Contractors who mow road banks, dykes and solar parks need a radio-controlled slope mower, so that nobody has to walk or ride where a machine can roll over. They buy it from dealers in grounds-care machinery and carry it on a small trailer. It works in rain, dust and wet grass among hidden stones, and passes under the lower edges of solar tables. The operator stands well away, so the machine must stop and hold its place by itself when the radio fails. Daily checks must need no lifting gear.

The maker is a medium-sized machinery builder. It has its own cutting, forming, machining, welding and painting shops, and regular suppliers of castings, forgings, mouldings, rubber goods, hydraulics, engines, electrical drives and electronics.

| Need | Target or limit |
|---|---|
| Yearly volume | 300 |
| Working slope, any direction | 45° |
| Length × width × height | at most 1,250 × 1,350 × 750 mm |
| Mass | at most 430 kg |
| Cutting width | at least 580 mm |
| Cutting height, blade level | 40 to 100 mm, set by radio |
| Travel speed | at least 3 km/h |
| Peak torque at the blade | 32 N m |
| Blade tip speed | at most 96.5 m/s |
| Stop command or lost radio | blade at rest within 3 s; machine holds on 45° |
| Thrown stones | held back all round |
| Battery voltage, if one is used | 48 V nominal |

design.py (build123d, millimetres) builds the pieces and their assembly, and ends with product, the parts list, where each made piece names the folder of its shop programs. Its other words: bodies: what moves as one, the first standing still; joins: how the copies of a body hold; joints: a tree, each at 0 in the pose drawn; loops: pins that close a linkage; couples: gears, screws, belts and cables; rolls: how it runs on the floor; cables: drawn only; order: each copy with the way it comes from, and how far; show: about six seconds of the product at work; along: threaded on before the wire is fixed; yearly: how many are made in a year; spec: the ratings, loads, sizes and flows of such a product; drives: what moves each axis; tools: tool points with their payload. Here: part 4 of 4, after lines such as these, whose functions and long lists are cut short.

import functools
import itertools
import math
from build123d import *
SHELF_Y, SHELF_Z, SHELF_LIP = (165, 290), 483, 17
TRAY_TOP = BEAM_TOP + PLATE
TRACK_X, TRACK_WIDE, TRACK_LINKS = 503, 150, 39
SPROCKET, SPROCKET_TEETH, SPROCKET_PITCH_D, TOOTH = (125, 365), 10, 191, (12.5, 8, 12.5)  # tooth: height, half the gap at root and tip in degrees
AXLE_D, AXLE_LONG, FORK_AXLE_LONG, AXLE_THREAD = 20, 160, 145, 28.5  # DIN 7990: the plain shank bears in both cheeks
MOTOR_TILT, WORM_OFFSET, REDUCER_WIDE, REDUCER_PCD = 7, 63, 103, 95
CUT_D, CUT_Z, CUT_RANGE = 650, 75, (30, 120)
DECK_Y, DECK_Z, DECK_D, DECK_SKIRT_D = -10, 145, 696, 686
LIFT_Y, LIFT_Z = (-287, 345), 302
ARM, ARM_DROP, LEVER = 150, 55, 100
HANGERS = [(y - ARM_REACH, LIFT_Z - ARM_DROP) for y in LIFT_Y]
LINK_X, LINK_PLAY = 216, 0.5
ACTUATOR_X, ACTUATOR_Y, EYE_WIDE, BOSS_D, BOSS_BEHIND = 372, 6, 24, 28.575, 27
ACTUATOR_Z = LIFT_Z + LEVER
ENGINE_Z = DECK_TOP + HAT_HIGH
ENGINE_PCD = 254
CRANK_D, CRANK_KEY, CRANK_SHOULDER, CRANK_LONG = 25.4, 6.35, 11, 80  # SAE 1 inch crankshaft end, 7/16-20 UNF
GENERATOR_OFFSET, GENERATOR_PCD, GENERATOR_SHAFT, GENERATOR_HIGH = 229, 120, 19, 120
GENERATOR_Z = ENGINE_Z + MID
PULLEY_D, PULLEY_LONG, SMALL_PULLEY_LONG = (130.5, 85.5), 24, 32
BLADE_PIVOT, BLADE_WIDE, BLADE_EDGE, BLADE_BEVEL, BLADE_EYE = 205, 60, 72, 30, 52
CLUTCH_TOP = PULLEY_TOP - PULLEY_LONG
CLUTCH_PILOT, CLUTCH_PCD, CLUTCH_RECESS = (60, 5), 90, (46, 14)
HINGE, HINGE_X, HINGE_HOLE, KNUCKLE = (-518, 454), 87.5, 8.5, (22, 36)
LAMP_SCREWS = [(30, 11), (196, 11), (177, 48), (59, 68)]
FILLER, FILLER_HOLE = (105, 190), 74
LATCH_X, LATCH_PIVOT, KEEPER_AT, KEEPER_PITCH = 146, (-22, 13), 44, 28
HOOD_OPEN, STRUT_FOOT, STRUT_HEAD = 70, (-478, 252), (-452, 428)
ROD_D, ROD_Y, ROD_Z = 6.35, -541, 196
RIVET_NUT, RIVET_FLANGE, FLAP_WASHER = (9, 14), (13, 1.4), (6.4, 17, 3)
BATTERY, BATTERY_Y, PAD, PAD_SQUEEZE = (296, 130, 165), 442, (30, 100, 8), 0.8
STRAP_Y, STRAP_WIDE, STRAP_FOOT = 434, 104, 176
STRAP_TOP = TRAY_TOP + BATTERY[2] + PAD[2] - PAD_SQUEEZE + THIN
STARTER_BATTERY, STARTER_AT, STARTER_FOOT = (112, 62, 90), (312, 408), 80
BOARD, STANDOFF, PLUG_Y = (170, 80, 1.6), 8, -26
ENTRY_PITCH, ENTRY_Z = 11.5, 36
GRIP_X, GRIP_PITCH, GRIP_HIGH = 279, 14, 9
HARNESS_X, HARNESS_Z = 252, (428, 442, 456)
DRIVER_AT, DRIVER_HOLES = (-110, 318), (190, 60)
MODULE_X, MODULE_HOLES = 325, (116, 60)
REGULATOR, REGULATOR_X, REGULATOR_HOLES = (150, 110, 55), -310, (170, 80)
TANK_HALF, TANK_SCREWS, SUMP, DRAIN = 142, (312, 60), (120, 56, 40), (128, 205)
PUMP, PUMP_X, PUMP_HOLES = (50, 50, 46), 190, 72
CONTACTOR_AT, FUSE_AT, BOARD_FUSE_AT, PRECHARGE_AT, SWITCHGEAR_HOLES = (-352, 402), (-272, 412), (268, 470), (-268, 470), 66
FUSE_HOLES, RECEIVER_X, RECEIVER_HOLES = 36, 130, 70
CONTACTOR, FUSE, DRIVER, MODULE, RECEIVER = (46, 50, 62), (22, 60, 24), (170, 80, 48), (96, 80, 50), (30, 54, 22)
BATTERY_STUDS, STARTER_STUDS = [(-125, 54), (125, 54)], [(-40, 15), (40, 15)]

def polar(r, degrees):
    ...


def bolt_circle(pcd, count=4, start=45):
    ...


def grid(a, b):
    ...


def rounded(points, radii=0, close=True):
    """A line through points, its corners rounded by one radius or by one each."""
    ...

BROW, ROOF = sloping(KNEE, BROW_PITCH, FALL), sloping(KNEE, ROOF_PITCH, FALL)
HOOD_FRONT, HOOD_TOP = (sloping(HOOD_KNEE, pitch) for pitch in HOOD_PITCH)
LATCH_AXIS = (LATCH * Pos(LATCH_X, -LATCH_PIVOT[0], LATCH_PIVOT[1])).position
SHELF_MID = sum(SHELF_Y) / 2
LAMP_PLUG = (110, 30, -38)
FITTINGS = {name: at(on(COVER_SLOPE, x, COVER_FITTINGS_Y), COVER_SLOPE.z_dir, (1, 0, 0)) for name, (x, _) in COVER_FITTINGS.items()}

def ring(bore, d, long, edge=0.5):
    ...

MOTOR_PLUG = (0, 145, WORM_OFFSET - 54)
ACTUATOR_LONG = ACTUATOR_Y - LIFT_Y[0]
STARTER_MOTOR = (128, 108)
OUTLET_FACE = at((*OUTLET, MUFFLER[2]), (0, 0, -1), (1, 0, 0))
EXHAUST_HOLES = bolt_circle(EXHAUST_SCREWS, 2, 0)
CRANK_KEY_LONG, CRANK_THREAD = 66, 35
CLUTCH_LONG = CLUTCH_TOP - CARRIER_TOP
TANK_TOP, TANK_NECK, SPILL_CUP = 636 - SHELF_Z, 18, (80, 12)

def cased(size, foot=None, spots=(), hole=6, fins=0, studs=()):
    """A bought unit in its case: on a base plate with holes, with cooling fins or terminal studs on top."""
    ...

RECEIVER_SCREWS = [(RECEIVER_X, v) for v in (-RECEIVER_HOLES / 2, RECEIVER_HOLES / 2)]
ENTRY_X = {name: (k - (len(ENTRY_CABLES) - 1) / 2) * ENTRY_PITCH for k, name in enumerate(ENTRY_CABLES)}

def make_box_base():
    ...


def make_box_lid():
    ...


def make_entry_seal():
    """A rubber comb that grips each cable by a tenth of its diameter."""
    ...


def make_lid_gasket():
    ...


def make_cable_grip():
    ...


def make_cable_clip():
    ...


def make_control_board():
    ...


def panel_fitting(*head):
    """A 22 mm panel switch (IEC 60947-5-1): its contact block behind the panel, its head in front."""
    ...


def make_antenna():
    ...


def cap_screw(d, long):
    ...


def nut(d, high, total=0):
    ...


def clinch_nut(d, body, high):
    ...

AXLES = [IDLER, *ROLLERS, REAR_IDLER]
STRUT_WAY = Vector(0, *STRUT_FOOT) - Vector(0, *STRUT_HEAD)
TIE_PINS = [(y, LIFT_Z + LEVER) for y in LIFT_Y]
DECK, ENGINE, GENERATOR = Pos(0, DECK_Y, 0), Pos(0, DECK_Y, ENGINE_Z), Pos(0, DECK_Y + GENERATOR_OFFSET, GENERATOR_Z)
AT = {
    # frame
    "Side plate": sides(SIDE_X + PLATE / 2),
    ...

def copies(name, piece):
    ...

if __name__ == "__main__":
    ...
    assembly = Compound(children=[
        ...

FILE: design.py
        *copies("Rectifier", cased(REGULATOR, (REGULATOR_HOLES[0] + 14, REGULATOR[1]), grid(*REGULATOR_HOLES), fins=11)),  # Rectifier
        *copies("Converter", cased(MODULE, (MODULE_HOLES[0] + 14, MODULE[1]), grid(*MODULE_HOLES), fins=7)),  # Converter
        *copies("Strap screw", cap_screw(6, 10)),  # Strap screw
        *copies("Tray screw", cap_screw(6, 10)),  # Tray screw
        *copies("Driver screw", cap_screw(6, 10)),  # Driver screw
        *copies("Shelf screw", cap_screw(6, 12)),  # Shelf screw
        *copies("Shelf nut", clinch_nut(6, 11, 4)),  # Shelf nut
        *copies("Box nut", clinch_nut(5, 8.7, 2)),  # Box nut
        *copies("Cable clip", make_cable_clip()),  # Cable clip
        *copies("Cable grip", make_cable_grip()),  # Cable grip
        *copies("Lid gasket", make_lid_gasket()),  # Lid gasket
        *copies("Box base", make_box_base()),  # Box base
        *copies("Box lid", make_box_lid()),  # Box lid
        *copies("Entry seal", make_entry_seal()),  # Entry seal
        *copies("Standoff", ring(3, 4.2, STANDOFF, 0)),  # Standoff
        *copies("Control board", make_control_board()),  # Control board
        *copies("Board screw", cap_screw(3, 6)),  # Board screw
        *copies("Receiver", cased(RECEIVER, (RECEIVER[0], RECEIVER_HOLES + 14), [(0, v) for _, v in RECEIVER_SCREWS], 5)),  # Receiver
        *copies("Box screw", cap_screw(5, 10)),  # Box screw
        *copies("Stop button", panel_fitting((30, 0), (30, 10), (24, 10), (24, 18), (40, 18), (40, 26), (30, 32), (0, 34))),  # Stop button
        *copies("Main switch", panel_fitting((30, 0), (30, 10), (22, 12), (22, 20), (0, 20))),  # Main switch
        *copies("Antenna", make_antenna()),  # Antenna
        *copies("Switch ring", ring(22, 30, 6)),  # Switch ring
        *copies("Antenna nut", nut(6, 5.2)),  # Antenna nut
    ])


# ================================================================ the product
STEEL, SHEET, BAR, C45, WEAR = "mild steel S235", "steel DC01", "free-cutting steel 11SMnPb30", "steel C45", "wear steel 450 HB"
STRONG = "structural steel S355"
BLACK, GREY, BLUE, ZINC = "#1c1d20 paint", "#3a3f48 paint", "#5cbcee paint", "zinc steel"
GEARMOTOR = "worm gear motor size 63, 30:1, brushless 48 V 2 kW 3000 rpm with Hall sensors and spring brake"
ACTUATOR = "linear actuator 12 V 60 W, 2.5 kN, 8 mm/s, self-locking, with limit switches set 65 mm apart"
ENGINE_UNIT = ("vertical-shaft petrol engine, four-stroke motor 452 cc 16 hp, 12 V electric start, governed at 2800 rpm, "
               "with automatic choke, fuel cut-off and spark-arresting muffler")
CLUTCH_UNIT = "electromagnetic blade clutch 12 V 48 W, 120 N m, with spring brake 12 N m, 1 inch bore"
GENERATOR_UNIT = "permanent-magnet generator 48 V 2.5 kW"
BEARING_6005, BEARING_6205 = "ball bearing 6005-2RS, 25 x 47 x 12", "ball bearing 6205-2RS, 25 x 52 x 15"
GAS_STRUT, LATCH_UNIT = "gas strut 8/18, 400 N, 80 mm stroke", "rubber T-handle latch"
PITCH = {5: 0.8, 6: 1, 8: 1.25, 10: 1.5, 11.11: 1.27, 20: 2.5, 22: 1, 42: 3}


def made(folder, material, finish):
    return {"folder": folder, "material": material, "finish": finish}


def unit(name, material, finish, grams, threads=()):
    return {"bought": name, "material": material, "finish": finish, "grams": grams, **({"threads": threads} if threads else {})}


def tapped(d, spots, deep, way=(0, 0, 1), male=False):
    return [{"male": male, "d": d, "pitch": PITCH[d], "from": list(p), "to": list(Vector(p) + Vector(way) * deep)} for p in spots]


def each(name, *numbers):
    return [f"{name}-{k}" for k in numbers or range(1, len(AT[name]) + 1)]


def every(*names):
    return [copy for name in names for copy in each(name)]


def of_side(side, *names):
    """The copies on the left (side 0) or on the right (side 1)."""
    return [copy for name in names for copy in each(name)[side * len(AT[name]) // 2:][:len(AT[name]) // 2]]


def joined(how, pieces, bases):
    """Each of the pieces on its base; the bases share them evenly."""
    return [[piece, bases[k * len(bases) // len(pieces)], how] for k, piece in enumerate(pieces)]


def place_of(copy):
    name, number = copy.rsplit("-", 1)
    return Plane(AT[name][int(number) - 1])


def put(names, way, travel):
    return [{"put": names, "from": list(way), "travel": travel}]


def steer(names, *moves):
    return [{"put": names, "path": [list(move) for move in moves]}]


def axial(names, travel, sign=1):
    """Each copy goes in along its own axis; those that lie the same way go in one step."""
    ways = {}
    for copy in names:
        ways.setdefault(tuple(round(v, 5) + 0 for v in place_of(copy).z_dir * sign), []).append(copy)
    return [step for way, group in ways.items() for step in put(group, way, travel)]


def group(name, first, *steps):
    return [{"group": name, "steps": [{"put": [first]}, *itertools.chain(*steps)]}]


def hinge(name, base, moves, point, axis=(1, 0, 0), **more):
    return {"name": name, "type": "hinge", "on": base, "moves": moves, "at": list(point), "axis": list(axis), **more}


UP, DOWN, AHEAD, BEHIND = (0, 0, 1), (0, 0, -1), (0, -1, 0), (0, 1, 0)
SIDES = [(0, "left", 1), (1, "right", -1)]
WHEELS = ["front idler", "front roller", "rear roller", "rear idler"]
LIFT_RANGE = [math.degrees(math.asin(ARM_DROP / ARM) - math.asin((ARM_DROP + CUT_Z - z) / ARM)) for z in CUT_RANGE]
LATCH_OPEN, TURN_TRAVEL = 100, math.pi * SPROCKET_PITCH_D
STROKE = [math.dist((ACTUATOR_LONG, LEVER), polar(LEVER, 90 - angle)) - ACTUATOR_LONG for angle in reversed(LIFT_RANGE)]


def wheel_copy(side, k):
    return [*of_side(side, "Front idler", "Roller", "Rear idler")][k]


def track_unit(side, word, sign):
    """The steps that build one track unit on the bench."""
    mine = lambda name: of_side(side, name)
    steps = group(f"{word} beam", *mine("Track beam"), put(mine("Guide tube"), UP, 60), put(mine("Guide end") + mine("Clamp nut"), UP, 60),
                  put(mine("Track mount"), UP, 120))
    steps += group(f"{word} fork", *mine("Fork bridge"), put(mine("Slider"), BEHIND, 40), put(mine("Fork cheek"), AHEAD, 40))
    spacers, axles, nuts = mine("Fork spacer") + mine("Wheel spacer"), mine("Fork axle") + mine("Axle"), mine("Axle nut")
    for k, wheel_name in enumerate(WHEELS):
        bearings = [[mine(ring_name)[2 * k + end] for ring_name in ("Wheel bearing inner", "Wheel bearing outer")] for end in (0, 1)]
        steps += group(f"{word} {wheel_name}", wheel_copy(side, k), put(bearings[0], (1, 0, 0), 30), put([mine("Bearing tube")[k]], (-1, 0, 0), 100),
                       put(bearings[1], (-1, 0, 0), 30), axial(spacers[2 * k:][:2], 30))
    fit = lambda k: put([f"@{word} {WHEELS[k]}"], DOWN, 220) + axial([axles[k]], 180)
    steps += group(f"{word} tensioner", f"@{word} fork", fit(0), axial(mine("Axle washer"), 45), axial(nuts[:1], 45))
    steps += group(f"{word} jack", *mine("Jack screw"), put(mine("Jack nut"), AHEAD, 60))
    return steps + group(f"{word} track unit", f"@{word} beam", put([f"@{word} tensioner"], AHEAD, 320), put([f"@{word} jack"], BEHIND, 340),
                         axial(mine("Clamp screw"), 90),
                         put(mine("Tie bar"), DOWN, 100), axial(mine("Tie screw"), 60), fit(1), fit(2), fit(3), axial(nuts[1:], 45))


def track_drive(side, word, sign):
    """Housing, shaft and gearmotor become one unit on the bench."""
    mine, out, inward = lambda name: of_side(side, name), (sign, 0, 0), (-sign, 0, 0)
    rings = list(zip(mine("Drive bearing inner"), mine("Drive bearing outer")))
    return [*group(f"{word} shaft", *mine("Drive shaft"), put(list(rings[0]), out, 140), put(mine("Drive key")[:1], BEHIND, 20)),
            *group(f"{word} drive", *mine("Bearing housing"), put([f"@{word} shaft"], inward, 150), put(mine("Drive spacer"), out, 120),
                   put(list(rings[1]), out, 90), put(mine("Shaft seal"), out, 80), put(mine("Seal sleeve"), out, 80),
                   put(mine("Gearmotor case") + mine("Gearmotor output"), inward, 110), axial(mine("Housing screw"), 130)),
            *group(f"{word} sprocket", *mine("Sprocket hub"), put(mine("Sprocket"), out, 45), axial(mine("Sprocket screw"), 50))]


def fit_drive(side, word, sign):
    mine, out = lambda name: of_side(side, name), (sign, 0, 0)
    return [*steer([f"@{word} drive"], (-sign * 125, 0, 0), (0, 0, -20), (0, -280, 0), (0, 0, 320)), *axial(mine("Drive screw"), 130),
            *put(mine("Drive key")[1:], BEHIND, 20), *put([f"@{word} sprocket"], out, 70),
            *axial(each("End washer", side + 1), 20), *axial(each("End bolt", side + 1), 40)]


def shoulder(side, word, sign):
    name = lambda piece: f"{word.title()} {piece}-1"
    lamp_way = place_of(name("bezel")).z_dir
    return group(f"{word} shoulder", name("shoulder"), put(of_side(side, "Skirt"), (-sign / 9, 0, -1), 260), axial(of_side(side, "Tail nut"), 20),
                 put([name("vent mesh")], DOWN, 240), put(of_side(side, "Side mesh"), (-sign, 0, -0.6), 300),
                 put([name("lamp")], -lamp_way, 120), put([name("bezel")], lamp_way, 40), axial(of_side(side, "Lamp screw"), 40))


ORDER = [
    # Screws without a lock nut go in with medium thread locker; the exhaust's with anti-seize paste.
    # weldments and sub-assemblies
    *group("shelf", "Shelf-1", axial(each("Shelf nut"), 20)),
    *(step for side, word, sign in SIDES
      for step in group(f"{word} clevis", *of_side(side, "Actuator boss"), *(put([lug], (sign, 0, 0), 70) for lug in of_side(side, "Actuator lug")))),
    *group("frame", "Rear beam-1", put(each("Side rail"), AHEAD, 30), put(each("Front beam"), AHEAD, 30), axial(each("Beam cap"), 30),
           put(each("Side plate", 1), (1, 0, 0), 30), put(each("Side plate", 2), (-1, 0, 0), 30), put(each("Tray"), BEHIND, 160),
           put(each("Battery stop"), UP, 320), put(["@shelf"], UP, 80), put(each("Foot bracket"), UP, 330), put(each("Strut foot"), UP, 330),
           put(every("Left facet", "Right facet"), AHEAD, 200), put(each("Socket"), UP, 300), put(each("Skirt tab"), UP, 330),
           put(["@left clevis", "@right clevis"], UP, 200), put(every("Side strip", "Flap bar"), DOWN, 90)),
    *group("cage", "Hoop-1", put(every("Left rail", "Right rail"), BROW.y_dir, 60), put(each("Foot plate", 1, 2), BEHIND, 30),
           put(each("Foot plate", 3, 4), DOWN, 30), [step for copy in each("Tab") for step in put([copy], place_of(copy).x_dir, 40)],
           put(each("Hinge lug"), (0, 1, 1), 60), put(each("Bumper"), HOOD_TOP.z_dir, 60)),
    *group("front lift", "Lift shaft-1", put(each("Crank", 1), (1, 0, 0), 200), put(each("Crank", 3), (-1, 0, 0), 200),
           put(each("Lever", 1, 2), (1, 0, 0), 70), put(each("Lever", 3, 4), (-1, 0, 0), 70), axial(each("Pivot bush", 1, 3), 45)),
    *group("rear lift", "Lift shaft-2", put(each("Crank", 2), (1, 0, 0), 200), put(each("Crank", 4), (-1, 0, 0), 200),
           axial(each("Pivot bush", 2, 4), 45)),
    *group("pan", "Deck top-1", put(every("Deck skirt", "Wrap cup"), DOWN, 30), put(each("Deck rail"), UP, 30)),
    *group("hat", "Engine mount-1", put(every("Clutch peg", "Slide nut"), DOWN, 70), put(each("Draw lug"), UP, 20)),
    *group("slide", "Generator slide-1", put(each("Slide lug"), UP, 20)),
    *group("generator", "@slide", put(every("Generator case", "Generator rotor"), UP, 80), axial(each("Generator washer"), 60),
           axial(each("Generator bolt"), 60), put(each("Generator key"), (1, 0, 0), 20), put(each("Generator pulley"), DOWN, 50),
           axial(each("End washer", 3), 20), axial(each("End bolt", 3), 40)),
    *group("exhaust", "Exhaust flange-1", put(each("Exhaust pipe"), DOWN, 20), put(each("Exhaust cap"), DOWN, 20)),
    # the endless belt goes on with the generator slid forward; the draw bolt then pulls it tight
    *group("power pack", "@hat", put(["@generator"], UP, 90), axial(each("Slide washer"), 160), axial(each("Slide bolt"), 160),
           axial(each("Draw bolt"), 70), put(every("Engine block", "Crankshaft"), UP, 260), axial(each("Engine bolt"), 100),
           put(each("Crank key"), (1, 0, 0), 60), put(each("Engine pulley"), DOWN, 100), [{"put": each("Belt"), "in_place": "wound"}],
           put(every("Clutch field", "Clutch rotor"), DOWN, 100), axial(each("End washer", 4), 40), axial(each("Blade bolt"), 80),
           put(["@exhaust"], DOWN, 160), axial(each("Exhaust screw"), 150)),
    *group("rotor", "Blade carrier-1", put(each("Blade"), DOWN, 30), put(each("Knife sleeve"), DOWN, 30), axial(each("Knife screw"), 50),
           axial(each("Knife washer"), 40), axial(each("Knife nut"), 40)),
    *group("deck", "@pan", put(["@power pack"], UP, 220), axial(each("Deck bolt"), 60), axial(each("Deck nut"), 100), put(["@rotor"], DOWN, 120),
           axial(each("Carrier bolt"), 40)),
    *(step for side in SIDES for step in track_unit(*side) + track_drive(*side) + shoulder(*side)),
    *group("control box", "Box base-1", put(each("Standoff"), DOWN, 20), put(each("Entry seal"), AHEAD, 20), put(each("Control board"), UP, 50),
           axial(each("Board screw"), 50)),
    *group("lid", "Box lid-1", put(each("Lid gasket"), DOWN, 50)),
    *group("hold-down", "Battery strap-1", axial(each("Box nut"), 190), put(each("Battery pad"), DOWN, 190)),
    *group("cover", "Rear cover-1", axial(each("Latch nut"), 30), axial(every("Stop button", "Main switch", "Antenna"), 70),
           axial(every("Switch ring", "Antenna nut"), 70),
           [step for side, _, _ in SIDES for step in put(of_side(side, "Latch base", "Latch strap"), HOOD_TOP.z_dir, 60)],
           axial(each("Latch screw"), 60)),
    *group("cowl", "Cowl-1", axial(each("Intake"), 20), axial(each("Latch keeper"), 40), axial(each("Keeper screw"), 40)),
    *group("hood", "Hood-1", put(each("Front rib"), DOWN, 160), put(each("Rear rib"), DOWN, 80),
           put(each("Cross rib"), DOWN, 60), put(each("Strut head"), DOWN, 60), put(every("Hinge leaf", "Cowl tab"), UP, 60),
           put(each("Knuckle"), UP, 60), put(each("Collar"), DOWN, 120), put(["@cowl"], UP, 200), axial(each("Cowl screw"), 80)),
    *group("curtain rail", "Curtain rail-1", put(each("Rod lug"), AHEAD, 20)),
    # drives and lift go into the frame
    {"put": ["@frame"]},
    *axial(each("Rivet nut"), 30),
    *put(every("Starter battery", "Contactor", "Main fuse", "Board fuse", "Precharge relay"), UP, 320),
    *put(each("Starter strap"), UP, 320),
    *put(each("Cable grip"), UP, 320),
    *axial(each("Tray screw"), 320),
    *(step for side in SIDES for step in fit_drive(*side)),
    *steer(["@rear lift"], (0, 0, -40), (0, -420, 0), (0, 0, 400)),
    *axial(each("Pivot pin", 2, 4), 90),
    *axial(each("Pin screw", 3, 4, 7, 8), 60),
    *put(every("Cable clip", "Fuel pump"), DOWN, 350),
    *axial(each("Pump screw"), 350),
    *put(["@front lift"], UP, 330),
    *axial(each("Pivot pin", 1, 3), 90),
    *axial(each("Pin screw", 1, 2, 5, 6), 60),
    # the deck hangs on its links
    *put(["@deck"], DOWN, 420),
    *put(each("Tie rod"), BEHIND, 900),
    *axial(each("Pivot sleeve"), 25),
    *(step for k, bolt in enumerate(each("Pivot bolt")) for step in steer([bolt], place_of(bolt).z_dir * 38, (0, 300, 0) if k % 2 else (0, 0, 330))),
    *axial(each("Pivot nut"), 40),
    # tank and electrics
    *axial(each("Motor driver"), 60),
    *put(every("Battery", "Rectifier", "Converter", "Tank"), UP, 450),
    *put(["@hold-down"], UP, 450),
    *axial(every("Strap screw", "Driver screw", "Shelf screw"), 40),
    *put(each("Fuel cap"), UP, 30),
    *(step for side, _, _ in SIDES for step in put(of_side(side, "Actuator case", "Actuator rod"), UP, 300)),
    *axial(each("Clevis pin"), 55, -1),
    *put(each("Pin clip"), UP, 150),
    *put(["@control box", "Receiver-1"], UP, 300),
    *put(["@lid"], UP, 300),
    *axial(each("Box screw"), 300),
    # track units and tracks
    *(step for _, word, sign in SIDES for step in steer([f"@{word} track unit"], (sign * 3, 0, 0), (0, 0, -200))),
    *axial(each("Mount bolt"), 200),
    *axial(each("Mount nut"), 40),
    *({"put": [copy], "in_place": "wound"} for copy in each("Track")),  # levered on with the fork drawn back, then jacked tight
    # cage, panels and hood
    *steer(["@cage"], (0, -74, 0.5), (0, 0, 500)),
    *axial(each("Foot bolt"), 40),
    *put(["@left shoulder", "@right shoulder"], UP, 340),
    *put(every("Left tail", "Right tail"), (0, 1, 1), 200),
    *axial(each("Tail screw"), 100),
    *put(each("Rear flap"), BEHIND, 30),
    *axial(each("Flap washer"), 30),
    *put(each("Flap strip"), BEHIND, 30),
    *axial(each("Flap screw"), 30),
    *put(["@cover"], (0, 1, 1), 300),
    *axial(each("Grille"), 60),
    *axial(every("Panel washer", "Tab washer"), 15),
    *axial(every("Panel screw", "Tab bolt"), 15),
    *put(every("Gas strut tube", "Gas strut rod"), UP, 260),
    *axial(each("Strut screw", 1), 40),
    {"put": ["@hood"], "turn": {"at": [0, *HINGE], "axis": [1, 0, 0], "angle": HOOD_OPEN}, "from": list(UP), "travel": 300},
    *axial(each("Hinge bolt"), 62),
    *axial(each("Hinge nut"), 15),
    *axial(each("Strut screw", 2), 40),
    # chain curtain
    *put(each("Front flap"), AHEAD, 60),
    *axial(each("Curtain washer"), 60),
    *put(["@curtain rail"], AHEAD, 60),
    *axial(each("Curtain screw"), 70),
    *put(each("Chain rod"), (1, 0, 0), 980),
    {"put": each("Chain"), "along": "Chain rod-1"},
    *axial(each("Rod cap"), 30),
]

BODIES = {
    "frame": each("Rear beam"),
    "front lift": [*each("Lift shaft", 1), *each("Crank", 1, 3), *each("Pivot bush", 1, 3), *each("Lever"),
                   *each("Clevis pin", 2, 4), *each("Pin clip", 2, 4),
                   *(copy for name in ("Pivot sleeve", "Pivot bolt", "Pivot nut") for copy in each(name, 1, 3, 5, 7))],
    "rear lift": [*each("Lift shaft", 2), *each("Crank", 2, 4), *each("Pivot bush", 2, 4),
                  *(copy for name in ("Pivot sleeve", "Pivot bolt", "Pivot nut") for copy in each(name, 2, 4, 6, 8))],
    "deck": every("Deck top", "Deck skirt", "Wrap cup", "Deck rail", "Engine mount", "Deck bolt", "Deck nut", "Engine block", "Engine bolt",
                  "Exhaust flange", "Exhaust pipe", "Exhaust cap", "Exhaust screw", "Generator case", "Generator washer", "Generator bolt", "Belt",
                  "Generator slide", "Slide lug", "Draw lug", "Draw bolt", "Slide nut", "Slide washer", "Slide bolt", "Clutch peg", "Clutch field"),
    "rotor": [*every("Crankshaft", "Crank key", "Engine pulley", "Clutch rotor", "Blade bolt", "Blade carrier", "Carrier bolt", "Knife sleeve",
                     "Knife screw", "Knife washer", "Knife nut"), *each("End washer", 4)],
    "generator": [*every("Generator rotor", "Generator key", "Generator pulley"), *each("End washer", 3), *each("End bolt", 3)],
    "hood": [*every("Hood", "Front rib", "Rear rib", "Cross rib", "Collar", "Knuckle", "Hinge leaf", "Strut head", "Cowl tab", "Cowl", "Intake",
                    "Cowl screw", "Latch keeper", "Keeper screw"), *each("Strut screw", 2)],
    "curtain": every("Chain rod", "Rod cap", "Chain"), "strut rod": each("Gas strut rod"), "strut tube": each("Gas strut tube"),
}
JOINTS = [
    hinge("lift", "frame", "front lift", (0, LIFT_Y[0], LIFT_Z), (-1, 0, 0), range=LIFT_RANGE),
    hinge("rear lift", "frame", "rear lift", (0, LIFT_Y[1], LIFT_Z), (-1, 0, 0)),
    hinge("deck", "front lift", "deck", (0, *HANGERS[0])),
    hinge("blade", "deck", "rotor", (0, DECK_Y, ENGINE_Z), DOWN),
    hinge("generator", "deck", "generator", GENERATOR.position, DOWN),
    hinge("hood", "frame", "hood", (0, *HINGE), range=[0, HOOD_OPEN], after={"left latch": LATCH_OPEN, "right latch": LATCH_OPEN},
          holds_by=["Gas strut tube-1", "Gas strut rod-1"]),
    hinge("curtain", "frame", "curtain", (0, ROD_Y, ROD_Z), slack=True),
    hinge("strut foot", "frame", "strut rod", (0, *STRUT_FOOT)),
    {"name": "strut", "type": "slide", "on": "strut rod", "moves": "strut tube", "at": [0, *STRUT_HEAD], "axis": list(-STRUT_WAY.normalized()),
     "range": [0, 80]},
]
LOOPS = [{"between": ["rear lift", "deck"], "at": [0, *HANGERS[1]], "axis": [1, 0, 0]},
         {"between": ["strut tube", "hood"], "at": [0, *STRUT_HEAD], "axis": [1, 0, 0]}]
COUPLES = [{"follows": "generator", "drive": "blade", "between": ["Generator pulley-1", "Engine pulley-1"], "belt": "Belt-1"}]
# Switched off, the clutch frees the engine and its brake stops the blade: 0.11 kg m2 x 293 rad/s / 12 N m = 2.7 s.
MOTORS = [{"joint": "blade", "by": ["Engine block-1", "Crankshaft-1"], "rated": 30, "peak": 32, "speed": 16800, "brake": True},
          # both actuators together, 2 x 2.5 kN on 94 mm; their brake is the self-locking screw
          {"joint": "lift", "by": ["Actuator case-1", "Actuator rod-1"], "rated": 470, "peak": 470, "speed": 4.5, "brake": True}]
for side, word, sign in SIDES:
    BODIES[f"{word} sprocket"] = [*of_side(side, "Gearmotor output", "Drive shaft", "Drive bearing inner", "Drive spacer", "Seal sleeve", "Drive key",
                                           "Sprocket hub", "Sprocket", "Sprocket screw"), *each("End washer", side + 1), *each("End bolt", side + 1)]
    JOINTS.append(hinge(f"{word} track", "frame", f"{word} sprocket", (sign * TRACK_X, *SPROCKET)))
    # 6.4 N m x 30 x 0.79; 566 degrees a second are 3.4 km/h
    MOTORS.append({"joint": f"{word} track", "by": of_side(side, "Gearmotor case", "Gearmotor output"), "rated": 150, "peak": 300,
                   "speed": 566, "brake": True})
    for k, wheel_name in enumerate(WHEELS):
        name = f"{word} {wheel_name}"
        BODIES[name] = [wheel_copy(side, k), *of_side(side, "Wheel bearing outer")[2 * k:][:2]]
        JOINTS.append(hinge(name, "frame", name, (sign * TRACK_X, *AXLES[k])))
        COUPLES.append({"follows": name, "drive": f"{word} track", "between": [wheel_copy(side, k), *of_side(side, "Sprocket")],
                        "belt": of_side(side, "Track")[0]})
    for name, piece in (("tie rod", "Tie rod"), ("actuator", "Actuator case"), ("ram", "Actuator rod"), ("latch", "Latch strap"), ("knife", "Blade")):
        BODIES[f"{word} {name}"] = of_side(side, piece)
    JOINTS += [hinge(f"{word} tie rod", "front lift", f"{word} tie rod", (sign * LINK_X, *TIE_PINS[0])),
               hinge(f"{word} actuator", "frame", f"{word} actuator", (sign * ACTUATOR_X, ACTUATOR_Y, ACTUATOR_Z)),
               {"name": f"{word} ram", "type": "slide", "on": f"{word} actuator", "moves": f"{word} ram", "at": [sign * ACTUATOR_X, *TIE_PINS[0]],
                "axis": list(AHEAD), "range": STROKE},
               hinge(f"{word} latch", "frame", f"{word} latch", (sign * LATCH_X, LATCH_AXIS.Y, LATCH_AXIS.Z), (-1, 0, 0), range=[0, LATCH_OPEN],
                     holds_by=of_side(side, "Latch strap", "Latch keeper")),
               hinge(f"{word} knife", "rotor", f"{word} knife", (sign * BLADE_PIVOT, DECK_Y, CUT_Z), UP, holds_by="load")]  # flung out by its speed
    LOOPS += [{"between": [f"{word} tie rod", "rear lift"], "at": [sign * LINK_X, *TIE_PINS[1]], "axis": [1, 0, 0]},
              {"between": [f"{word} ram", "front lift"], "at": [sign * ACTUATOR_X, *TIE_PINS[0]], "axis": [1, 0, 0]}]

JOINS = [
    # frame
    *joined("weld", every("Side rail", "Side plate", "Tray", "Flap bar"), each("Rear beam")),
    *joined("weld", every("Side rail", "Beam cap", "Strut foot"), each("Front beam")),
    *(join for pieces in (each("Side rail"), each("Socket"), each("Foot bracket"), each("Actuator boss"), each("Skirt tab", 1, 2, 4, 5),
                          every("Left facet", "Right facet"), each("Side strip"), each("Shelf") * 2, each("Tray") * 2)
                          for join in joined("weld", pieces, each("Side plate"))),
    *joined("weld", each("Foot bracket"), each("Side rail")),
    *joined("weld", each("Actuator lug"), each("Actuator boss")),
    *joined("weld", each("Skirt tab", 3, 6) + each("Battery stop"), each("Tray")),
    # cage
    *joined("weld", [*every("Left rail", "Right rail", "Hinge lug"), *each("Foot plate", 1, 2), *each("Tab", 15, 16, 17)], each("Hoop")),
    *(join for pieces in (each("Tab")[:14], each("Foot plate", 3, 4)) for join in joined("weld", pieces, every("Left rail", "Right rail"))),
    *joined("glue", each("Bumper"), each("Tab", 4, 5, 6, 11, 12, 13)),
    # panels, hood and curtain
    *joined("weld", each("Skirt"), every("Left shoulder", "Right shoulder")),
    *joined("glue", each("Side mesh"), each("Skirt")),
    *joined("press", each("Tail nut"), every("Left shoulder", "Right shoulder")),
    *joined("press", each("Latch nut"), each("Rear cover")),
    *joined("weld", every("Front rib", "Rear rib", "Cross rib", "Hinge leaf", "Strut head", "Cowl tab"), each("Hood")),
    *joined("weld", each("Rear rib"), each("Front rib")),
    *joined("weld", every("Front rib", "Strut head"), each("Cross rib")),
    *joined("glue", each("Collar"), each("Hood")),
    *joined("weld", each("Knuckle"), each("Hinge leaf")),
    *joined("glue", [*each("Intake"), *each("Cowl tab", 1, 3)], each("Cowl")),
    *joined("weld", each("Rod lug"), each("Curtain rail")),
    *joined("crimp", each("Rivet nut"), each("Front beam")),
    *joined("linked", each("Chain"), each("Chain rod")),
    *joined("press", each("Rod cap"), each("Chain rod")),  # a cap grips by its sprung teeth
    # track units and drives
    *(join for name in ("Track mount", "Guide tube", "Guide end") for join in joined("weld", each(name), each("Track beam"))),
    *joined("weld", each("Guide end"), each("Guide tube")),
    *joined("weld", each("Clamp nut"), each("Guide tube")),
    *joined("weld", each("Slider"), each("Fork bridge")),
    *joined("weld", each("Fork cheek"), each("Fork bridge")),
    *joined("press", each("Wheel bearing outer"), [wheel_copy(side, k) for side in (0, 1) for k in range(4)]),
    *joined("press", each("Drive bearing inner"), each("Drive shaft")),
    *joined("press", each("Shaft seal"), each("Bearing housing")),
    # lift and deck
    *joined("weld", each("Crank", 1, 3, 2, 4), each("Lift shaft")),
    *joined("weld", each("Lever"), each("Lift shaft", 1)),
    *joined("press", each("Pivot bush", 1, 3, 2, 4), each("Lift shaft")),
    *joined("weld", every("Deck skirt", "Wrap cup", "Deck rail"), each("Deck top")),
    *joined("snap", each("Pin clip"), each("Clevis pin")),
    *joined("weld", every("Clutch peg", "Slide nut", "Draw lug"), each("Engine mount")),
    *joined("weld", each("Slide lug"), each("Generator slide")),
    *joined("weld", every("Exhaust flange", "Exhaust cap"), each("Exhaust pipe")),
    # electrics
    *joined("glue", each("Battery pad"), each("Battery strap")),
    *joined("glue", each("Entry seal"), each("Box base")),
    *joined("glue", each("Lid gasket"), each("Box lid")),
    *joined("glue", each("Cable clip"), each("Shelf")),
    *joined("glue", each("Cable grip"), each("Starter strap")),
    *joined("press", each("Shelf nut"), each("Shelf")),
    *joined("press", each("Box nut"), each("Battery strap")),
    *joined("press", each("Standoff"), each("Box base")),
]


def cable(d, finish, *points, then=None):
    """A lead along points on the frame, bent to three diameters and more; it goes on through the points of "then" on a moving body."""
    through = []
    for body, line in [("frame", points), *([then] if then else [])]:
        edges = rounded(line, 3.2 * d, close=False).order_edges()
        through += [[body, [round(v, 1) for v in edge @ t], [round(v, 3) for v in edge % t]]
                    for edge, t in [(edges[0], 0), *((edge, 1) for edge in edges)]]
    return {"d": d, "finish": finish, "through": through}


def from_board(plug, y, aside=0):
    """Up from a plug of the board, and through the entry seal to y."""
    x, z = ENTRY_X[plug] + aside, STRAP_TOP + ENTRY_Z
    return [(x, STRAP_Y + PLUG_Y, STRAP_TOP + STANDOFF + BOARD[2] + 3), (x, STRAP_Y + PLUG_Y, z), (x, y, z)]


def to_driver(sign, x, z):
    end = DRIVER_AT[0] + DRIVER[0] / 2
    return [(sign * x, end + 42, z), (sign * 382, end + 42, z), (sign * 382, end, z)]


def from_module(x, *points):
    y, z = SHELF_MID + (MODULE if x > 0 else REGULATOR)[1] / 2, SHELF_Z + 31
    return [(x, y, z), (x, points[0], z), *points[1:]]


def behind(name, deep):
    return [(FITTINGS[name] * Pos(0, 0, -z)).position for z in (deep + 35, deep)]


def stud(centre, spot, high, lift=4):
    return centre[0] + spot[0], centre[1] + spot[1], TRAY_TOP + high + 7 + lift


RED, ORANGE, SHEATH = "#c0281e plastic", "#e8731a plastic", "black rubber"
PLUS, MINUS = (stud((0, BATTERY_Y), spot, BATTERY[2]) for spot in BATTERY_STUDS)
PLUS_12, MINUS_12 = (stud(STARTER_AT, spot, STARTER_BATTERY[2]) for spot in STARTER_STUDS)
FUSE_IN, FUSE_OUT = (stud(FUSE_AT, (0, v), FUSE[2], 0) for v in (-20, 20))
BOARD_FUSE_OUT, BOARD_FUSE_IN = (stud(BOARD_FUSE_AT, (u, 0), FUSE[2], 0) for u in (-20, 20))
PRECHARGE_IN, PRECHARGE_OUT = (stud(PRECHARGE_AT, (u, 0), FUSE[2], 0) for u in (-20, 20))
SWITCHED, UNSWITCHED = (stud(CONTACTOR_AT, (0, v), CONTACTOR[2]) for v in (-14, 14))
STARTER_Y = DECK_Y + STARTER_MOTOR[1] + 36
GENERATOR_LEAD = (DECK_Y + GENERATOR_OFFSET, GENERATOR_Z + GENERATOR_HIGH + 12)
HOSE_Z, CLUTCH_LEAD_Z = SHELF_Z + 9 - SUMP[2], CLUTCH_TOP - 16
CABLES = [
    # 48 V: battery, fuse, contactor and drivers
    cable(8, RED, PLUS, (-170, PLUS[1], PLUS[2]), (-170, 400, 320), (*FUSE_IN[:2], 320), FUSE_IN),
    cable(8, RED, FUSE_OUT, (*FUSE_OUT[:2], UNSWITCHED[2]), UNSWITCHED),
    cable(7, RED, SWITCHED, (-312, *SWITCHED[1:]), (-312, 360, 250), (-275, 280, 262), *to_driver(-1, 275, 288)),
    cable(7, RED, SWITCHED, (-296, 384, 312), (-296, 358, 238), (275, 358, 238), *to_driver(1, 275, 288)),
    cable(7, SHEATH, MINUS, (174, *MINUS[1:]), (174, 400, 330), (174, 358, 250), (263, 340, 254), *to_driver(1, 263, 301)),
    cable(7, SHEATH, MINUS, (163, 500, 412), (163, 400, 330), (163, 362, 248), (-263, 358, 248), *to_driver(-1, 263, 301)),
    # precharge, across the contactor
    cable(3, RED, PRECHARGE_IN, (*PRECHARGE_IN[:2], UNSWITCHED[2]), UNSWITCHED),
    cable(3, RED, PRECHARGE_OUT, (*PRECHARGE_OUT[:2], 334), (-300, SWITCHED[1] + 12, 330), SWITCHED),
    cable(4, SHEATH, (CONTACTOR_AT[0] + CONTACTOR[0] / 2, 420, 244), (-312, 420, 244), (-312, PRECHARGE_AT[1], 244),
          (PRECHARGE_AT[0] - FUSE[1] / 2, PRECHARGE_AT[1], 244)),
    # generator, charge regulator and converter
    cable(15, SHEATH, *from_module(-262, 335, (-180, 335, 490)), then=("deck", [(-70, *GENERATOR_LEAD), (-25, *GENERATOR_LEAD)])),
    cable(7, RED, *from_module(-316, 375, (-276, 440, 420), (FUSE_OUT[0] - 4, FUSE_OUT[1] + 3, FUSE_OUT[2]))),
    cable(7, SHEATH, *from_module(-340, 362, (-150, 372, 484), (155, 372, 484), (155, 490, 418), MINUS)),
    cable(6, SHEATH, *from_module(-358, 312, (-320, 312, 531), (256, 312, 531), (296, 306, 514), (296, SHELF_MID + MODULE[1] / 2, 514))),
    # 12 V: starter battery and starter
    cable(5, RED, *from_module(330, 375, (284, 446, 420), (280, 446, PLUS_12[2]), PLUS_12)),
    cable(5, SHEATH, *from_module(352, 385, (352, 448, 440), (352, 448, MINUS_12[2]), MINUS_12)),
    cable(8, RED, PLUS_12, (GRIP_X - GRIP_PITCH / 2, 372, PLUS_12[2]), (250, 300, 350),
          then=("deck", [(STARTER_MOTOR[0], 165, 335), (STARTER_MOTOR[0], STARTER_Y, 335)])),
    cable(8, SHEATH, MINUS_12, *((GRIP_X + GRIP_PITCH / 2, y, MINUS_12[2]) for y in (442, 365)), (266, 290, 338),
          then=("deck", [(STARTER_MOTOR[0], 165, 310), (STARTER_MOTOR[0], STARTER_Y, 310)])),
    # control board: fused supply and return, converter enable, engine, clutch, pump, regulator, contactor, key switch, stop button, receiver and antenna
    cable(4, RED, PLUS_12, (*BOARD_FUSE_IN[:2], PLUS_12[2]), BOARD_FUSE_IN),
    cable(4, RED, *from_board("supply", 356, -2), (BOARD_FUSE_OUT[0], 358, 448), (*BOARD_FUSE_OUT[:2], 390), BOARD_FUSE_OUT),

    cable(4, SHEATH, *from_board("supply", 362, 2), (258, 364, 444), (258, 455, 380), (335, 455, MINUS_12[2]), MINUS_12),
    cable(4, SHEATH, *reversed(behind("switch", 48)), (-60, 320, 500), (313, 320, 514), (313, SHELF_MID + MODULE[1] / 2, 514)),
    cable(7, SHEATH, *from_board("engine", 335), then=("deck", [(STARTER_MOTOR[0], 180, 372), (STARTER_MOTOR[0], STARTER_Y, 372)])),
    cable(5, SHEATH, *from_board("clutch", 325),
          then=("deck", [(100, 290, 300), (100, 318, 240), (100, 318, CLUTCH_LEAD_Z), (100, DECK_Y, CLUTCH_LEAD_Z), (66, DECK_Y, CLUTCH_LEAD_Z)])),
    cable(4, SHEATH, *from_board("pump", 322), (PUMP_X, 322, HOSE_Z), (PUMP_X, SHELF_MID + PUMP[1] / 2, HOSE_Z)),
    cable(4, SHEATH, *from_board("contactor", 356, 2.5), (-290, 356, 440), *reversed(from_module(-290, 350))),  # the regulator's enable input
    cable(5, SHEATH, *from_board("contactor", 364, -2), (-255, 366, 438), (-292, 408, 335), (-298, 408, 270),
          (CONTACTOR_AT[0] + CONTACTOR[0] / 2, 408, 270)),
    cable(6, SHEATH, *from_board("key switch", 335), (-30, 335, 470), *behind("switch", 48)),
    cable(6, SHEATH, *from_board("stop button", 345), *behind("stop", 48)),
    cable(4, SHEATH, *from_board("receiver", 367), (RECEIVER_X, 367, 419), (RECEIVER_X, STRAP_Y - RECEIVER[1] / 2, 419)),
    cable(3, SHEATH, (RECEIVER_X, STRAP_Y, STRAP_TOP + RECEIVER[2]), (RECEIVER_X, STRAP_Y, 470), *behind("antenna", 12)),
    # fuel hoses: sump to pump, pump to carburettor, and the filler's drain, which ends under the frame behind the deck
    cable(10, SHEATH, (SUMP[0] / 2, SHELF_MID, HOSE_Z), (PUMP_X - PUMP[0] / 2, SHELF_MID, HOSE_Z)),
    cable(10, SHEATH, (PUMP_X, SHELF_MID - PUMP[1] / 2, HOSE_Z), (PUMP_X, 150, HOSE_Z),
          then=("deck", [(196, -80, 380), (200, -170, 350), (164, -170, 350)])),
    cable(9, SHEATH, (*DRAIN, SHELF_Z - 16), (*DRAIN, 420), (180, 318, 390), (180, 318, 265), (180, 368, 190), (180, 368, 140)),
]
for side, word, sign in SIDES:  # motor (three phases, then brake and sensors), driver, actuator and lamp of each side
    lamp = AT[f"{word.title()} lamp"][0]
    x, (low, middle, high) = sign * HARNESS_X, HARNESS_Z
    for k, finish in enumerate([ORANGE, ORANGE, ORANGE, SHEATH]):
        motor, lane = (AT["Gearmotor case"][side] * Pos(MOTOR_PLUG) * Pos(-sign * 22, 12 * k - 18, -4)).position, 280 - 8 * k
        CABLES.append(cable(7, finish, motor, (sign * lane, motor.Y, motor.Z), *to_driver(sign, lane, 314 + 9 * k)))
    CABLES += [cable(5, SHEATH, *from_board(f"{word} driver", 348), (x, 348, low), (x, 70, low), *to_driver(sign, 285, 351)),
               cable(6, SHEATH, *from_board(f"{word} actuator", 340), (x, 340, middle), (x, -20, middle),
                     then=(f"{word} actuator", [(sign * 335, -100, ACTUATOR_Z + 44), (sign * (ACTUATOR_X - 20), -100, ACTUATOR_Z + 44)])),
               cable(5, SHEATH, *from_board(f"{word} lamp", 332), (sign * 150, 332, 452), (x, 332, high), (x, -220, high),
                     *((lamp * Pos(LAMP_PLUG[0], sign * LAMP_PLUG[1], LAMP_PLUG[2] - back)).position for back in (45, 0)))]

product = {
    "name": "Tracked remote-control slope mower",
    "yearly": 300,
    "pieces": {
        "Side plate": made("side_plate", STEEL, BLACK),
        "Side strip": made("side_strip", STEEL, BLACK),
        "Front beam": made("front_beam", STEEL, BLACK),
        "Beam cap": made("beam_cap", SHEET, BLACK),
        "Side rail": made("side_rail", STEEL, BLACK),
        "Rear beam": made("rear_beam", STEEL, BLACK),
        "Left facet": made("left_facet", SHEET, BLACK),
        "Right facet": made("right_facet", SHEET, BLACK),
        "Tray": made("tray", STEEL, BLACK),
        "Socket": made("socket", STEEL, BLACK),
        "Foot bracket": made("foot_bracket", STEEL, BLACK),
        "Skirt tab": made("skirt_tab", STEEL, BLACK),
        "Shelf": made("shelf", STEEL, BLACK),
        "Actuator boss": made("actuator_boss", STEEL, BLACK),
        "Actuator lug": made("actuator_lug", STEEL, BLACK),
        "Flap bar": made("flap_bar", STEEL, BLACK),
        "Battery stop": made("battery_stop", STEEL, BLACK),
        "Strut foot": made("strut_foot", STEEL, BLACK),
        "Hoop": made("hoop", STEEL, BLUE),
        "Left rail": made("left_rail", STEEL, BLUE),
        "Right rail": made("right_rail", STEEL, BLUE),
        "Foot plate": made("foot_plate", STEEL, BLUE),
        "Tab": made("tab", STEEL, BLUE),
        "Hinge lug": made("hinge_lug", STEEL, BLUE),
        "Foot bolt": {"bought": "ISO4017 M8x16"},
        "Bumper": {"bought": "FOOT 16x5"},
        "Grille": made("grille", SHEET, BLACK),
        "Tab washer": {"bought": "ISO7089 M8"},
        "Tab bolt": {"bought": "ISO4017 M8x12"},
        "Left shoulder": made("left_shoulder", SHEET, GREY),
        "Right shoulder": made("right_shoulder", SHEET, GREY),
        "Left tail": made("left_tail", SHEET, GREY),
        "Right tail": made("right_tail", SHEET, GREY),
        "Rear cover": made("rear_cover", SHEET, GREY),
        "Skirt": made("skirt", SHEET, GREY),
        "Left bezel": made("left_bezel", SHEET, GREY),
        "Right bezel": made("right_bezel", SHEET, GREY),
        "Left vent mesh": made("left_vent_mesh", SHEET, BLUE),
        "Right vent mesh": made("right_vent_mesh", SHEET, BLUE),
        "Side mesh": made("side_mesh", SHEET, BLUE),
        "Left lamp": unit("LED head lamp 12 V 10 W, left, sealed plug", "aluminium", "chrome", 220,
                          tapped(5, [(u, v, 0) for u, v in LAMP_SCREWS], -8)),
        "Right lamp": unit("LED head lamp 12 V 10 W, right, sealed plug", "aluminium", "chrome", 220,
                           tapped(5, [(u, -v, 0) for u, v in LAMP_SCREWS], -8)),
        "Lamp screw": {"bought": "ISO7380 M5x10", "finish": ZINC},
        "Panel washer": {"bought": "ISO7089 M6"},
        "Panel screw": {"bought": "ISO7380 M6x12", "finish": ZINC},
        "Tail nut": {"bought": "CLINCH M6"},
        "Tail screw": {"bought": "ISO7380 M6x8", "finish": ZINC},
        "Rear flap": made("rear_flap", "rubber NR", "black rubber"),
        "Flap washer": unit("thick washer DIN 7349, 6.4 x 17 x 3", "steel", ZINC, 5),
        "Flap strip": made("flap_strip", STEEL, BLACK),
        "Flap screw": {"bought": "ISO7380 M6x16"},
        "Hood": made("hood", SHEET, GREY),
        "Collar": made("collar", SHEET, BLACK),
        "Front rib": made("front_rib", STEEL, GREY),
        "Rear rib": made("rear_rib", STEEL, GREY),
        "Cross rib": made("cross_rib", STEEL, GREY),
        "Knuckle": made("knuckle", STEEL, GREY),
        "Hinge leaf": made("hinge_leaf", STEEL, GREY),
        "Strut head": made("strut_head", STEEL, GREY),
        "Cowl tab": made("cowl_tab", STEEL, GREY),
        "Hinge bolt": {"bought": "ISO4762 M8x60"},
        "Hinge nut": {"bought": "ISO7040 M8"},
        "Gas strut tube": unit(GAS_STRUT, "steel", BLACK, 110),
        "Gas strut rod": unit(GAS_STRUT, "steel", "chrome", 70),
        "Strut screw": unit("ISO 7379 shoulder screw 8 x 20, M6", "steel", "blackened steel", 15, tapped(6, [(0, 0, 0)], -11, male=True)),
        "Cowl": made("cowl", "ASA", "white plastic"),
        "Intake": made("intake", SHEET, BLUE),
        "Cowl screw": {"bought": "ISO7380 M5x8"},
        "Latch keeper": unit("latch keeper, die-cast, 2 x M5", "zinc", BLACK, 35,
                             tapped(5, [(0, way * KEEPER_PITCH / 2, 0) for way in (1, -1)], LATCH_PIVOT[1] - 4.5)),
        "Keeper screw": {"bought": "ISO7380 M5x10"},
        "Latch base": unit(LATCH_UNIT, "steel", BLACK, 40),
        "Latch strap": unit(LATCH_UNIT, "rubber EPDM", "black rubber", 38),
        "Latch nut": {"bought": "CLINCH M5"},
        "Latch screw": {"bought": "ISO7380 M5x8"},
        "Front flap": made("front_flap", "rubber NR", "black rubber"),
        "Curtain rail": made("curtain_rail", STEEL, BLACK),
        "Rod lug": made("rod_lug", STEEL, BLACK),
        "Rivet nut": unit("blind rivet nut M6, flat head, knurled", "steel", ZINC, 4, tapped(6, [(0, 0, -RIVET_NUT[1])], 8)),
        "Curtain washer": {"bought": "ISO7089 M6"},
        "Curtain screw": {"bought": "ISO7380 M6x20", "finish": "blackened steel"},
        "Chain rod": made("chain_rod", "stainless steel 304", "stainless steel"),
        "Rod cap": unit("push-on cap, 1/4 inch shaft", "spring steel", "blackened steel", 2),
        "Chain": unit("long-link chain 3.5 mm, 6 links", "stainless steel", "stainless steel", 38),
        "Track": unit("rubber track belt 150 x 60 x 39, steel cords and core bars", "rubber NR", "black rubber", 15300),
        "Track beam": made("track_beam", STEEL, BLACK),
        "Track mount": made("track_mount", STRONG, BLACK),
        "Guide tube": made("guide_tube", STEEL, BLACK),
        "Guide end": made("guide_end", STEEL, BLACK),
        "Fork cheek": made("fork_cheek", STEEL, BLACK),
        "Fork bridge": made("fork_bridge", STEEL, BLACK),
        "Slider": made("slider", STEEL, BLACK),
        "Mount bolt": {"bought": "ISO4017 M12x30"},
        "Mount nut": {"bought": "ISO7040 M12"},
        "Jack screw": {"bought": "ISO4017 M16x70"},
        "Jack nut": {"bought": "ISO4032 M16"},
        "Clamp nut": {"bought": "ISO4032 M10", "finish": BLACK},
        "Clamp screw": {"bought": "ISO4017 M10x16"},
        "Tie bar": made("tie_bar", BAR, ZINC),
        "Tie screw": {"bought": "ISO4762 M12x25", "finish": "blackened steel"},
        "Front idler": made("front_idler", C45, "blackened steel"),
        "Roller": made("roller", C45, "blackened steel"),
        "Rear idler": made("rear_idler", C45, "blackened steel"),
        "Wheel bearing inner": unit(BEARING_6005, "steel", "steel", 27),
        "Wheel bearing outer": unit(BEARING_6005, "steel", "steel", 53),
        "Bearing tube": made("bearing_tube", BAR, ZINC),
        "Fork spacer": made("fork_spacer", BAR, ZINC),
        "Wheel spacer": made("wheel_spacer", BAR, ZINC),
        "Fork axle": unit("hex bolt DIN 7990 M20 x 145, 8.8", "steel", ZINC, 430, tapped(20, [(0, 0, -FORK_AXLE_LONG)], AXLE_THREAD, male=True)),
        "Axle": unit("hex bolt DIN 7990 M20 x 160, 8.8", "steel", ZINC, 465, tapped(20, [(0, 0, -AXLE_LONG)], AXLE_THREAD, male=True)),
        "Axle washer": {"bought": "ISO7089 M20"},
        "Axle nut": {"bought": "ISO7040 M20"},
        "Gearmotor case": unit(GEARMOTOR, "aluminium", "#9a9da1 paint", 14300,
                               [t for side in (1, -1) for t in tapped(8, [(side * REDUCER_WIDE / 2, *p) for p in bolt_circle(REDUCER_PCD)],
                                                                      -side * 16, (1, 0, 0))]),
        "Gearmotor output": unit(GEARMOTOR, "steel", "steel", 1700),
        "Bearing housing": made("bearing_housing", "aluminium 6061-T6", "aluminium"),
        "Housing screw": {"bought": "ISO4762 M8x30"},
        "Drive screw": {"bought": "ISO4762 M8x20"},
        "Drive shaft": made("drive_shaft", "alloy steel 42CrMo4", "steel"),
        "Drive bearing inner": unit(BEARING_6205, "steel", "steel", 44),
        "Drive bearing outer": unit(BEARING_6205, "steel", "steel", 86),
        "Drive spacer": made("drive_spacer", BAR, ZINC),
        "Shaft seal": unit("double-lip shaft seal 35 x 55 x 8", "rubber NBR", "black rubber", 17),
        "Seal sleeve": made("seal_sleeve", "stainless steel 420", "stainless steel"),
        "Drive key": unit("parallel key DIN 6885 A 8 x 7 x 45", "steel", "steel", 19),
        "Sprocket hub": made("sprocket_hub", C45, ZINC),
        "Sprocket": made("sprocket", WEAR, "blackened steel"),
        "Sprocket screw": {"bought": "ISO4762 M10x30"},
        "End washer": made("end_washer", BAR, ZINC),
        "End bolt": {"bought": "ISO4017 M10x25"},
        "Lift shaft": made("lift_shaft", STEEL, BLACK),
        "Crank": made("crank", STEEL, BLACK),
        "Lever": made("lever", STEEL, BLACK),
        "Tie rod": made("tie_rod", STEEL, BLACK),
        "Pivot bush": made("pivot_bush", "acetal (POM)", "black plastic"),
        "Pivot pin": made("pivot_pin", BAR, "blackened steel"),
        "Pin screw": {"bought": "ISO7380 M6x12"},
        "Pivot sleeve": made("pivot_sleeve", "case-hardening steel 16MnCr5", "blackened steel"),
        "Pivot bolt": {"bought": "ISO4017 M12x35"},
        "Pivot nut": {"bought": "ISO7040 M12"},
        "Actuator case": unit(ACTUATOR, "aluminium", "aluminium", 1100),
        "Actuator rod": unit(ACTUATOR, "stainless steel", "stainless steel", 300),
        "Clevis pin": unit("clevis pin 12 x 43, grooved for a clip", "steel", ZINC, 46),
        "Pin clip": {"bought": "DIN6799 9"},
        "Deck top": made("deck_top", STEEL, BLACK),
        "Deck skirt": made("deck_skirt", STEEL, BLACK),
        "Wrap cup": made("wrap_cup", STEEL, BLACK),
        "Deck rail": made("deck_rail", STRONG, BLACK),
        "Engine mount": made("engine_mount", STEEL, BLACK),
        "Clutch peg": made("clutch_peg", STEEL, BLACK),
        "Generator slide": made("generator_slide", STEEL, ZINC),
        "Slide lug": made("slide_lug", STEEL, ZINC),
        "Draw lug": made("draw_lug", STEEL, BLACK),
        "Draw bolt": {"bought": "ISO4017 M8x60"},
        "Slide nut": {"bought": "ISO4032 M8", "finish": BLACK},
        "Slide washer": {"bought": "ISO7089 M8"},
        "Slide bolt": {"bought": "ISO4017 M8x20"},
        "Deck bolt": {"bought": "ISO4017 M10x25"},
        "Deck nut": {"bought": "ISO7040 M10"},
        "Engine block": unit(ENGINE_UNIT, "aluminium", "#26272a paint", 31000, tapped(10, [(*p, 0) for p in bolt_circle(ENGINE_PCD)], 25)
                             + tapped(6, [(OUTLET_FACE * Pos(*p)).position for p in EXHAUST_HOLES], 14)),
        "Crankshaft": unit(ENGINE_UNIT, "steel", "steel", 5000, tapped(11.11, [(0, 0, -CRANK_SHOULDER - CRANK_LONG)], CRANK_THREAD)),
        "Crank key": unit("parallel key 1/4 inch square x 66", "steel", "steel", 20),
        "Engine bolt": {"bought": "ISO4017 M10x25"},
        "Exhaust flange": made("exhaust_flange", STEEL, BLACK),
        "Exhaust pipe": made("exhaust_pipe", STEEL, BLACK),
        "Exhaust cap": made("exhaust_cap", SHEET, BLACK),
        "Exhaust screw": {"bought": "ISO4762 M6x16"},
        "Generator case": unit(GENERATOR_UNIT, "aluminium", "aluminium", 5500, tapped(8, [(*p, 0) for p in bolt_circle(GENERATOR_PCD)], 18)),
        "Generator rotor": unit(GENERATOR_UNIT, "steel", "steel", 3000, tapped(10, [(0, 0, 2 - CRANK_SHOULDER - SMALL_PULLEY_LONG)], 22)),
        "Generator key": unit("parallel key DIN 6885 A 6 x 6 x 22", "steel", "steel", 6),
        "Generator washer": {"bought": "ISO7089 M8"},
        "Generator bolt": {"bought": "ISO4017 M8x20"},
        "Engine pulley": unit("V-belt pulley, SPA 125, 1 inch bore", "cast iron", "blackened steel", 1300),
        "Generator pulley": unit("V-belt pulley, SPA 80, 19 mm bore", "cast iron", "blackened steel", 650),
        "Belt": unit("cogged V-belt XPA 782", "rubber CR", "black rubber", 90),
        "Clutch field": unit(CLUTCH_UNIT, "steel", ZINC, 1500),
        "Clutch rotor": unit(CLUTCH_UNIT, "steel", ZINC, 3600, tapped(10, [(*p, -CLUTCH_LONG) for p in bolt_circle(CLUTCH_PCD)], 16)),
        "Blade bolt": unit("hex bolt 7/16-20 UNF x 2, grade 8", "steel", "zinc steel", 48, tapped(11.11, [(0, 0, 0)], -50.8, male=True)),
        "Blade carrier": made("blade_carrier", STRONG, ZINC),
        "Carrier bolt": {"bought": "ISO4017 M10x20"},
        "Blade": made("blade", WEAR, "blackened steel"),
        "Knife sleeve": made("knife_sleeve", "case-hardening steel 16MnCr5", "blackened steel"),
        "Knife screw": {"bought": "ISO10642 M12x40"},
        "Knife washer": unit("hardened washer DIN 6340, 13 x 35 x 5", "steel", "blackened steel", 32),
        "Knife nut": {"bought": "ISO7040 M12"},
        "Tank": unit("fuel tank 5.5 L with sump, spill cup, roll-over vent and sleeved feet", "HDPE", "black plastic", 1100,
                     tapped(42, [(FILLER[0], FILLER[1] - SHELF_MID, TANK_TOP)], TANK_NECK, male=True)),
        "Fuel cap": unit("fuel cap 42 mm with seal", "PA6", "black plastic", 40, tapped(42, [(0, 0, 0)], 8)),
        "Fuel pump": unit("sealed electric fuel pump 12 V 15 W, 0.2 bar, with filter and shut-off valve", "steel", ZINC, 400),
        "Pump screw": {"bought": "ISO4762 M6x12"},
        "Battery": unit("LiFePO4 battery 48 V 20 Ah, 60 A charge, 200 A peak, with protection board and thermistor", "ABS", "#1f3a5c plastic", 10500),
        "Battery pad": made("battery_pad", "rubber EPDM", "black rubber"),
        "Battery strap": made("battery_strap", STEEL, ZINC),
        "Starter battery": unit("starter battery 12 V 210 CCA, LiFePO4 with protection board and thermistor", "ABS", "black plastic", 1100),
        "Starter strap": made("starter_strap", SHEET, ZINC),
        "Contactor": unit("DC contactor 48 V 200 A, 12 V coil, with auxiliary contact", "PA6", "black plastic", 430),
        "Board fuse": unit("fuse 30 A 32 V in its holder", "PA6", "black plastic", 70),
        "Main fuse": unit("fuse 150 A 58 V in its holder", "PA6", "black plastic", 90),
        "Precharge relay": unit("precharge relay 48 V, 12 V coil, with 47 ohm 25 W resistor", "PA6", "black plastic", 80),
        "Motor driver": unit("brushless motor driver 48 V 50 A, 100 A peak, Hall and enable inputs, brake output", "aluminium", "aluminium", 1000),
        "Rectifier": unit("sealed series charge regulator 48 V 35 A, IP67, set to 53.6 V, with enable input and a second output fused at 15 A",
                          "aluminium", "aluminium", 1400),
        "Converter": unit("sealed DC-DC converter 48 V to 14.2 V 25 A, IP67, fused, with enable input", "aluminium", "aluminium", 550),
        "Strap screw": {"bought": "ISO4762 M6x10"},
        "Tray screw": {"bought": "ISO4762 M6x10"},
        "Driver screw": {"bought": "ISO4762 M6x10"},
        "Shelf screw": {"bought": "ISO4762 M6x12"},
        "Shelf nut": {"bought": "CLINCH M6"},
        "Box nut": {"bought": "CLINCH M5"},
        "Cable clip": unit("bonded cable clip, three ways", "PA6", "black plastic", 12),
        "Cable grip": unit("bonded cable clamp, 2 x 8 mm", "PA6", "black plastic", 8),
        "Lid gasket": made("lid_gasket", "foam", "black rubber"),
        "Box base": made("box_base", SHEET, ZINC),
        "Box lid": made("box_lid", SHEET, ZINC),
        "Entry seal": made("entry_seal", "rubber EPDM", "black rubber"),
        "Standoff": {"bought": "STANDOFF M3x8"},
        "Control board": made("control_board", "FR4", "green plastic"),
        "Board screw": {"bought": "ISO4762 M3x6"},
        "Receiver": unit("radio receiver 2.4 GHz 5 V, serial output, fail-safe", "ABS", "black plastic", 40),
        "Box screw": {"bought": "ISO4762 M5x10"},
        "Stop button": unit("emergency stop button 22 mm, latching, 2 NC 10 A", "PA6", "#d01c16 plastic", 70,
                            tapped(22, [(0, 0, 0)], -14, male=True)),
        "Main switch": unit("key switch 22 mm, 2 NO 10 A", "PA6", "black plastic", 60, tapped(22, [(0, 0, 0)], -14, male=True)),
        "Antenna": unit("stub antenna 2.4 GHz, M6 stud", "TPU", "black plastic", 20, tapped(6, [(0, 0, 0)], -12, male=True)),
        "Switch ring": unit("lock ring M22 x 1", "PA6", "black plastic", 3, tapped(22, [(0, 0, 0)], 6)),
        "Antenna nut": {"bought": "ISO4032 M6"},
    },
    "bodies": BODIES,
    "joins": JOINS,
    "joints": JOINTS,
    "loops": LOOPS,
    "couples": COUPLES,
    "drives": MOTORS,
    "tools": [{"on": "Blade carrier-1", "at": [0, DECK_Y, CUT_Z], "payload_kg": 0}],
    "rolls": {"along": list(AHEAD), "wheels": []},  # it rolls on the lower runs of its tracks, and no wheel touches the floor
    # 48 V: generator 2.5 kW (3 x 6 mm2) -> charge regulator 35 A, 1.9 kW -> 20 Ah battery -> 150 A fuse -> 200 A contactor -> two drivers,
    #   50 A each, 100 A peak (16 mm2). The regulator's fused second output, 0.4 kW, feeds the 12 V converter.
    #   When the ignition's pulses show that the engine slows, the board switches the regulator off, which unloads the generator.
    #   The second output hangs on the regulator's battery terminal, so the battery then feeds drivers and converter.
    #   The regulator stops at 53.6 V, which leaves a tenth of the battery, 100 Wh, for braking downhill: 6 Wh and 22 A on a 20 m bank.
    #   The precharge relay fills the drivers' capacitors at 1.1 A; the contactor closes a second later, and the board reads its auxiliary contact.
    #   Each driver feeds its motor through three orange cores (16 mm2); a black cable carries brake, Hall sensors and thermistor.
    # 12 V: converter 25 A -> starter battery -> starter motor (16 mm2), and -> 30 A fuse -> control board (4 mm2), 22 A at most, on three fuses:
    #   15 A: two 16 A relays that reverse both actuators, 5 A each.
    #   10 A: relays for starter solenoid (3 A), blade clutch (4 A), and fuel pump with the carburettor's cut-off valve (2 A).
    #   5 A: key switch -> lamps, processor, and the stop button -> the coils of all relays and of the contactor.
    #   The key switch's second contact enables the converter, so nothing drains the batteries when parked.
    #   The board's plugs stand in the order of ENTRY_CABLES; only the two lamps' and the two actuators' fit each other's sockets.
    #   Each of the stop button's two contacts stops everything by itself. One feeds the contactor and the ignition, starter and lift relays.
    #   The other feeds the fuel and clutch relays and the drivers' enable inputs; without it a driver shorts its motor and drops its brake.
    #   Fuel valve, pump and clutch work only while fed, so a broken lead stops them.
    #   At 49 degrees of tilt, before the mower can tip, the processor stops blade and tracks, which then only creep back the way they came.
    #   At 60 degrees it has rolled over, and the processor drops all relays.
    # 5 V, 0.3 A: the board's regulator -> processor, receiver (coax to the antenna), and 3.3 V for the tilt sensor and the analogue reference.
    "cables": CABLES,
    "order": ORDER,
    "show": [{"move": {"lift": LIFT_RANGE[0], "blade": 360}, "seconds": 0.8},
             {"move": {"roll": TURN_TRAVEL, "left track": 360, "right track": 360, "blade": 1800, "curtain": -3}, "seconds": 1.6, "steady": True},
             {"move": {"roll": 0, "left track": 0, "right track": 0, "blade": 3240, "curtain": 0}, "seconds": 1.6, "steady": True},
             {"move": {"left latch": LATCH_OPEN, "right latch": LATCH_OPEN}, "seconds": 0.4},
             {"move": {"hood": HOOD_OPEN}, "seconds": 0.9},
             {"move": {"lift": LIFT_RANGE[1]}, "seconds": 1.2}],
    "spec": {"size": [1185, 1115, 680], "grams": 385000, "volts": 48,
             "loads": [{"joint": "left track", "newton_metres": 300}, {"joint": "blade", "newton_metres": 32}]},
}
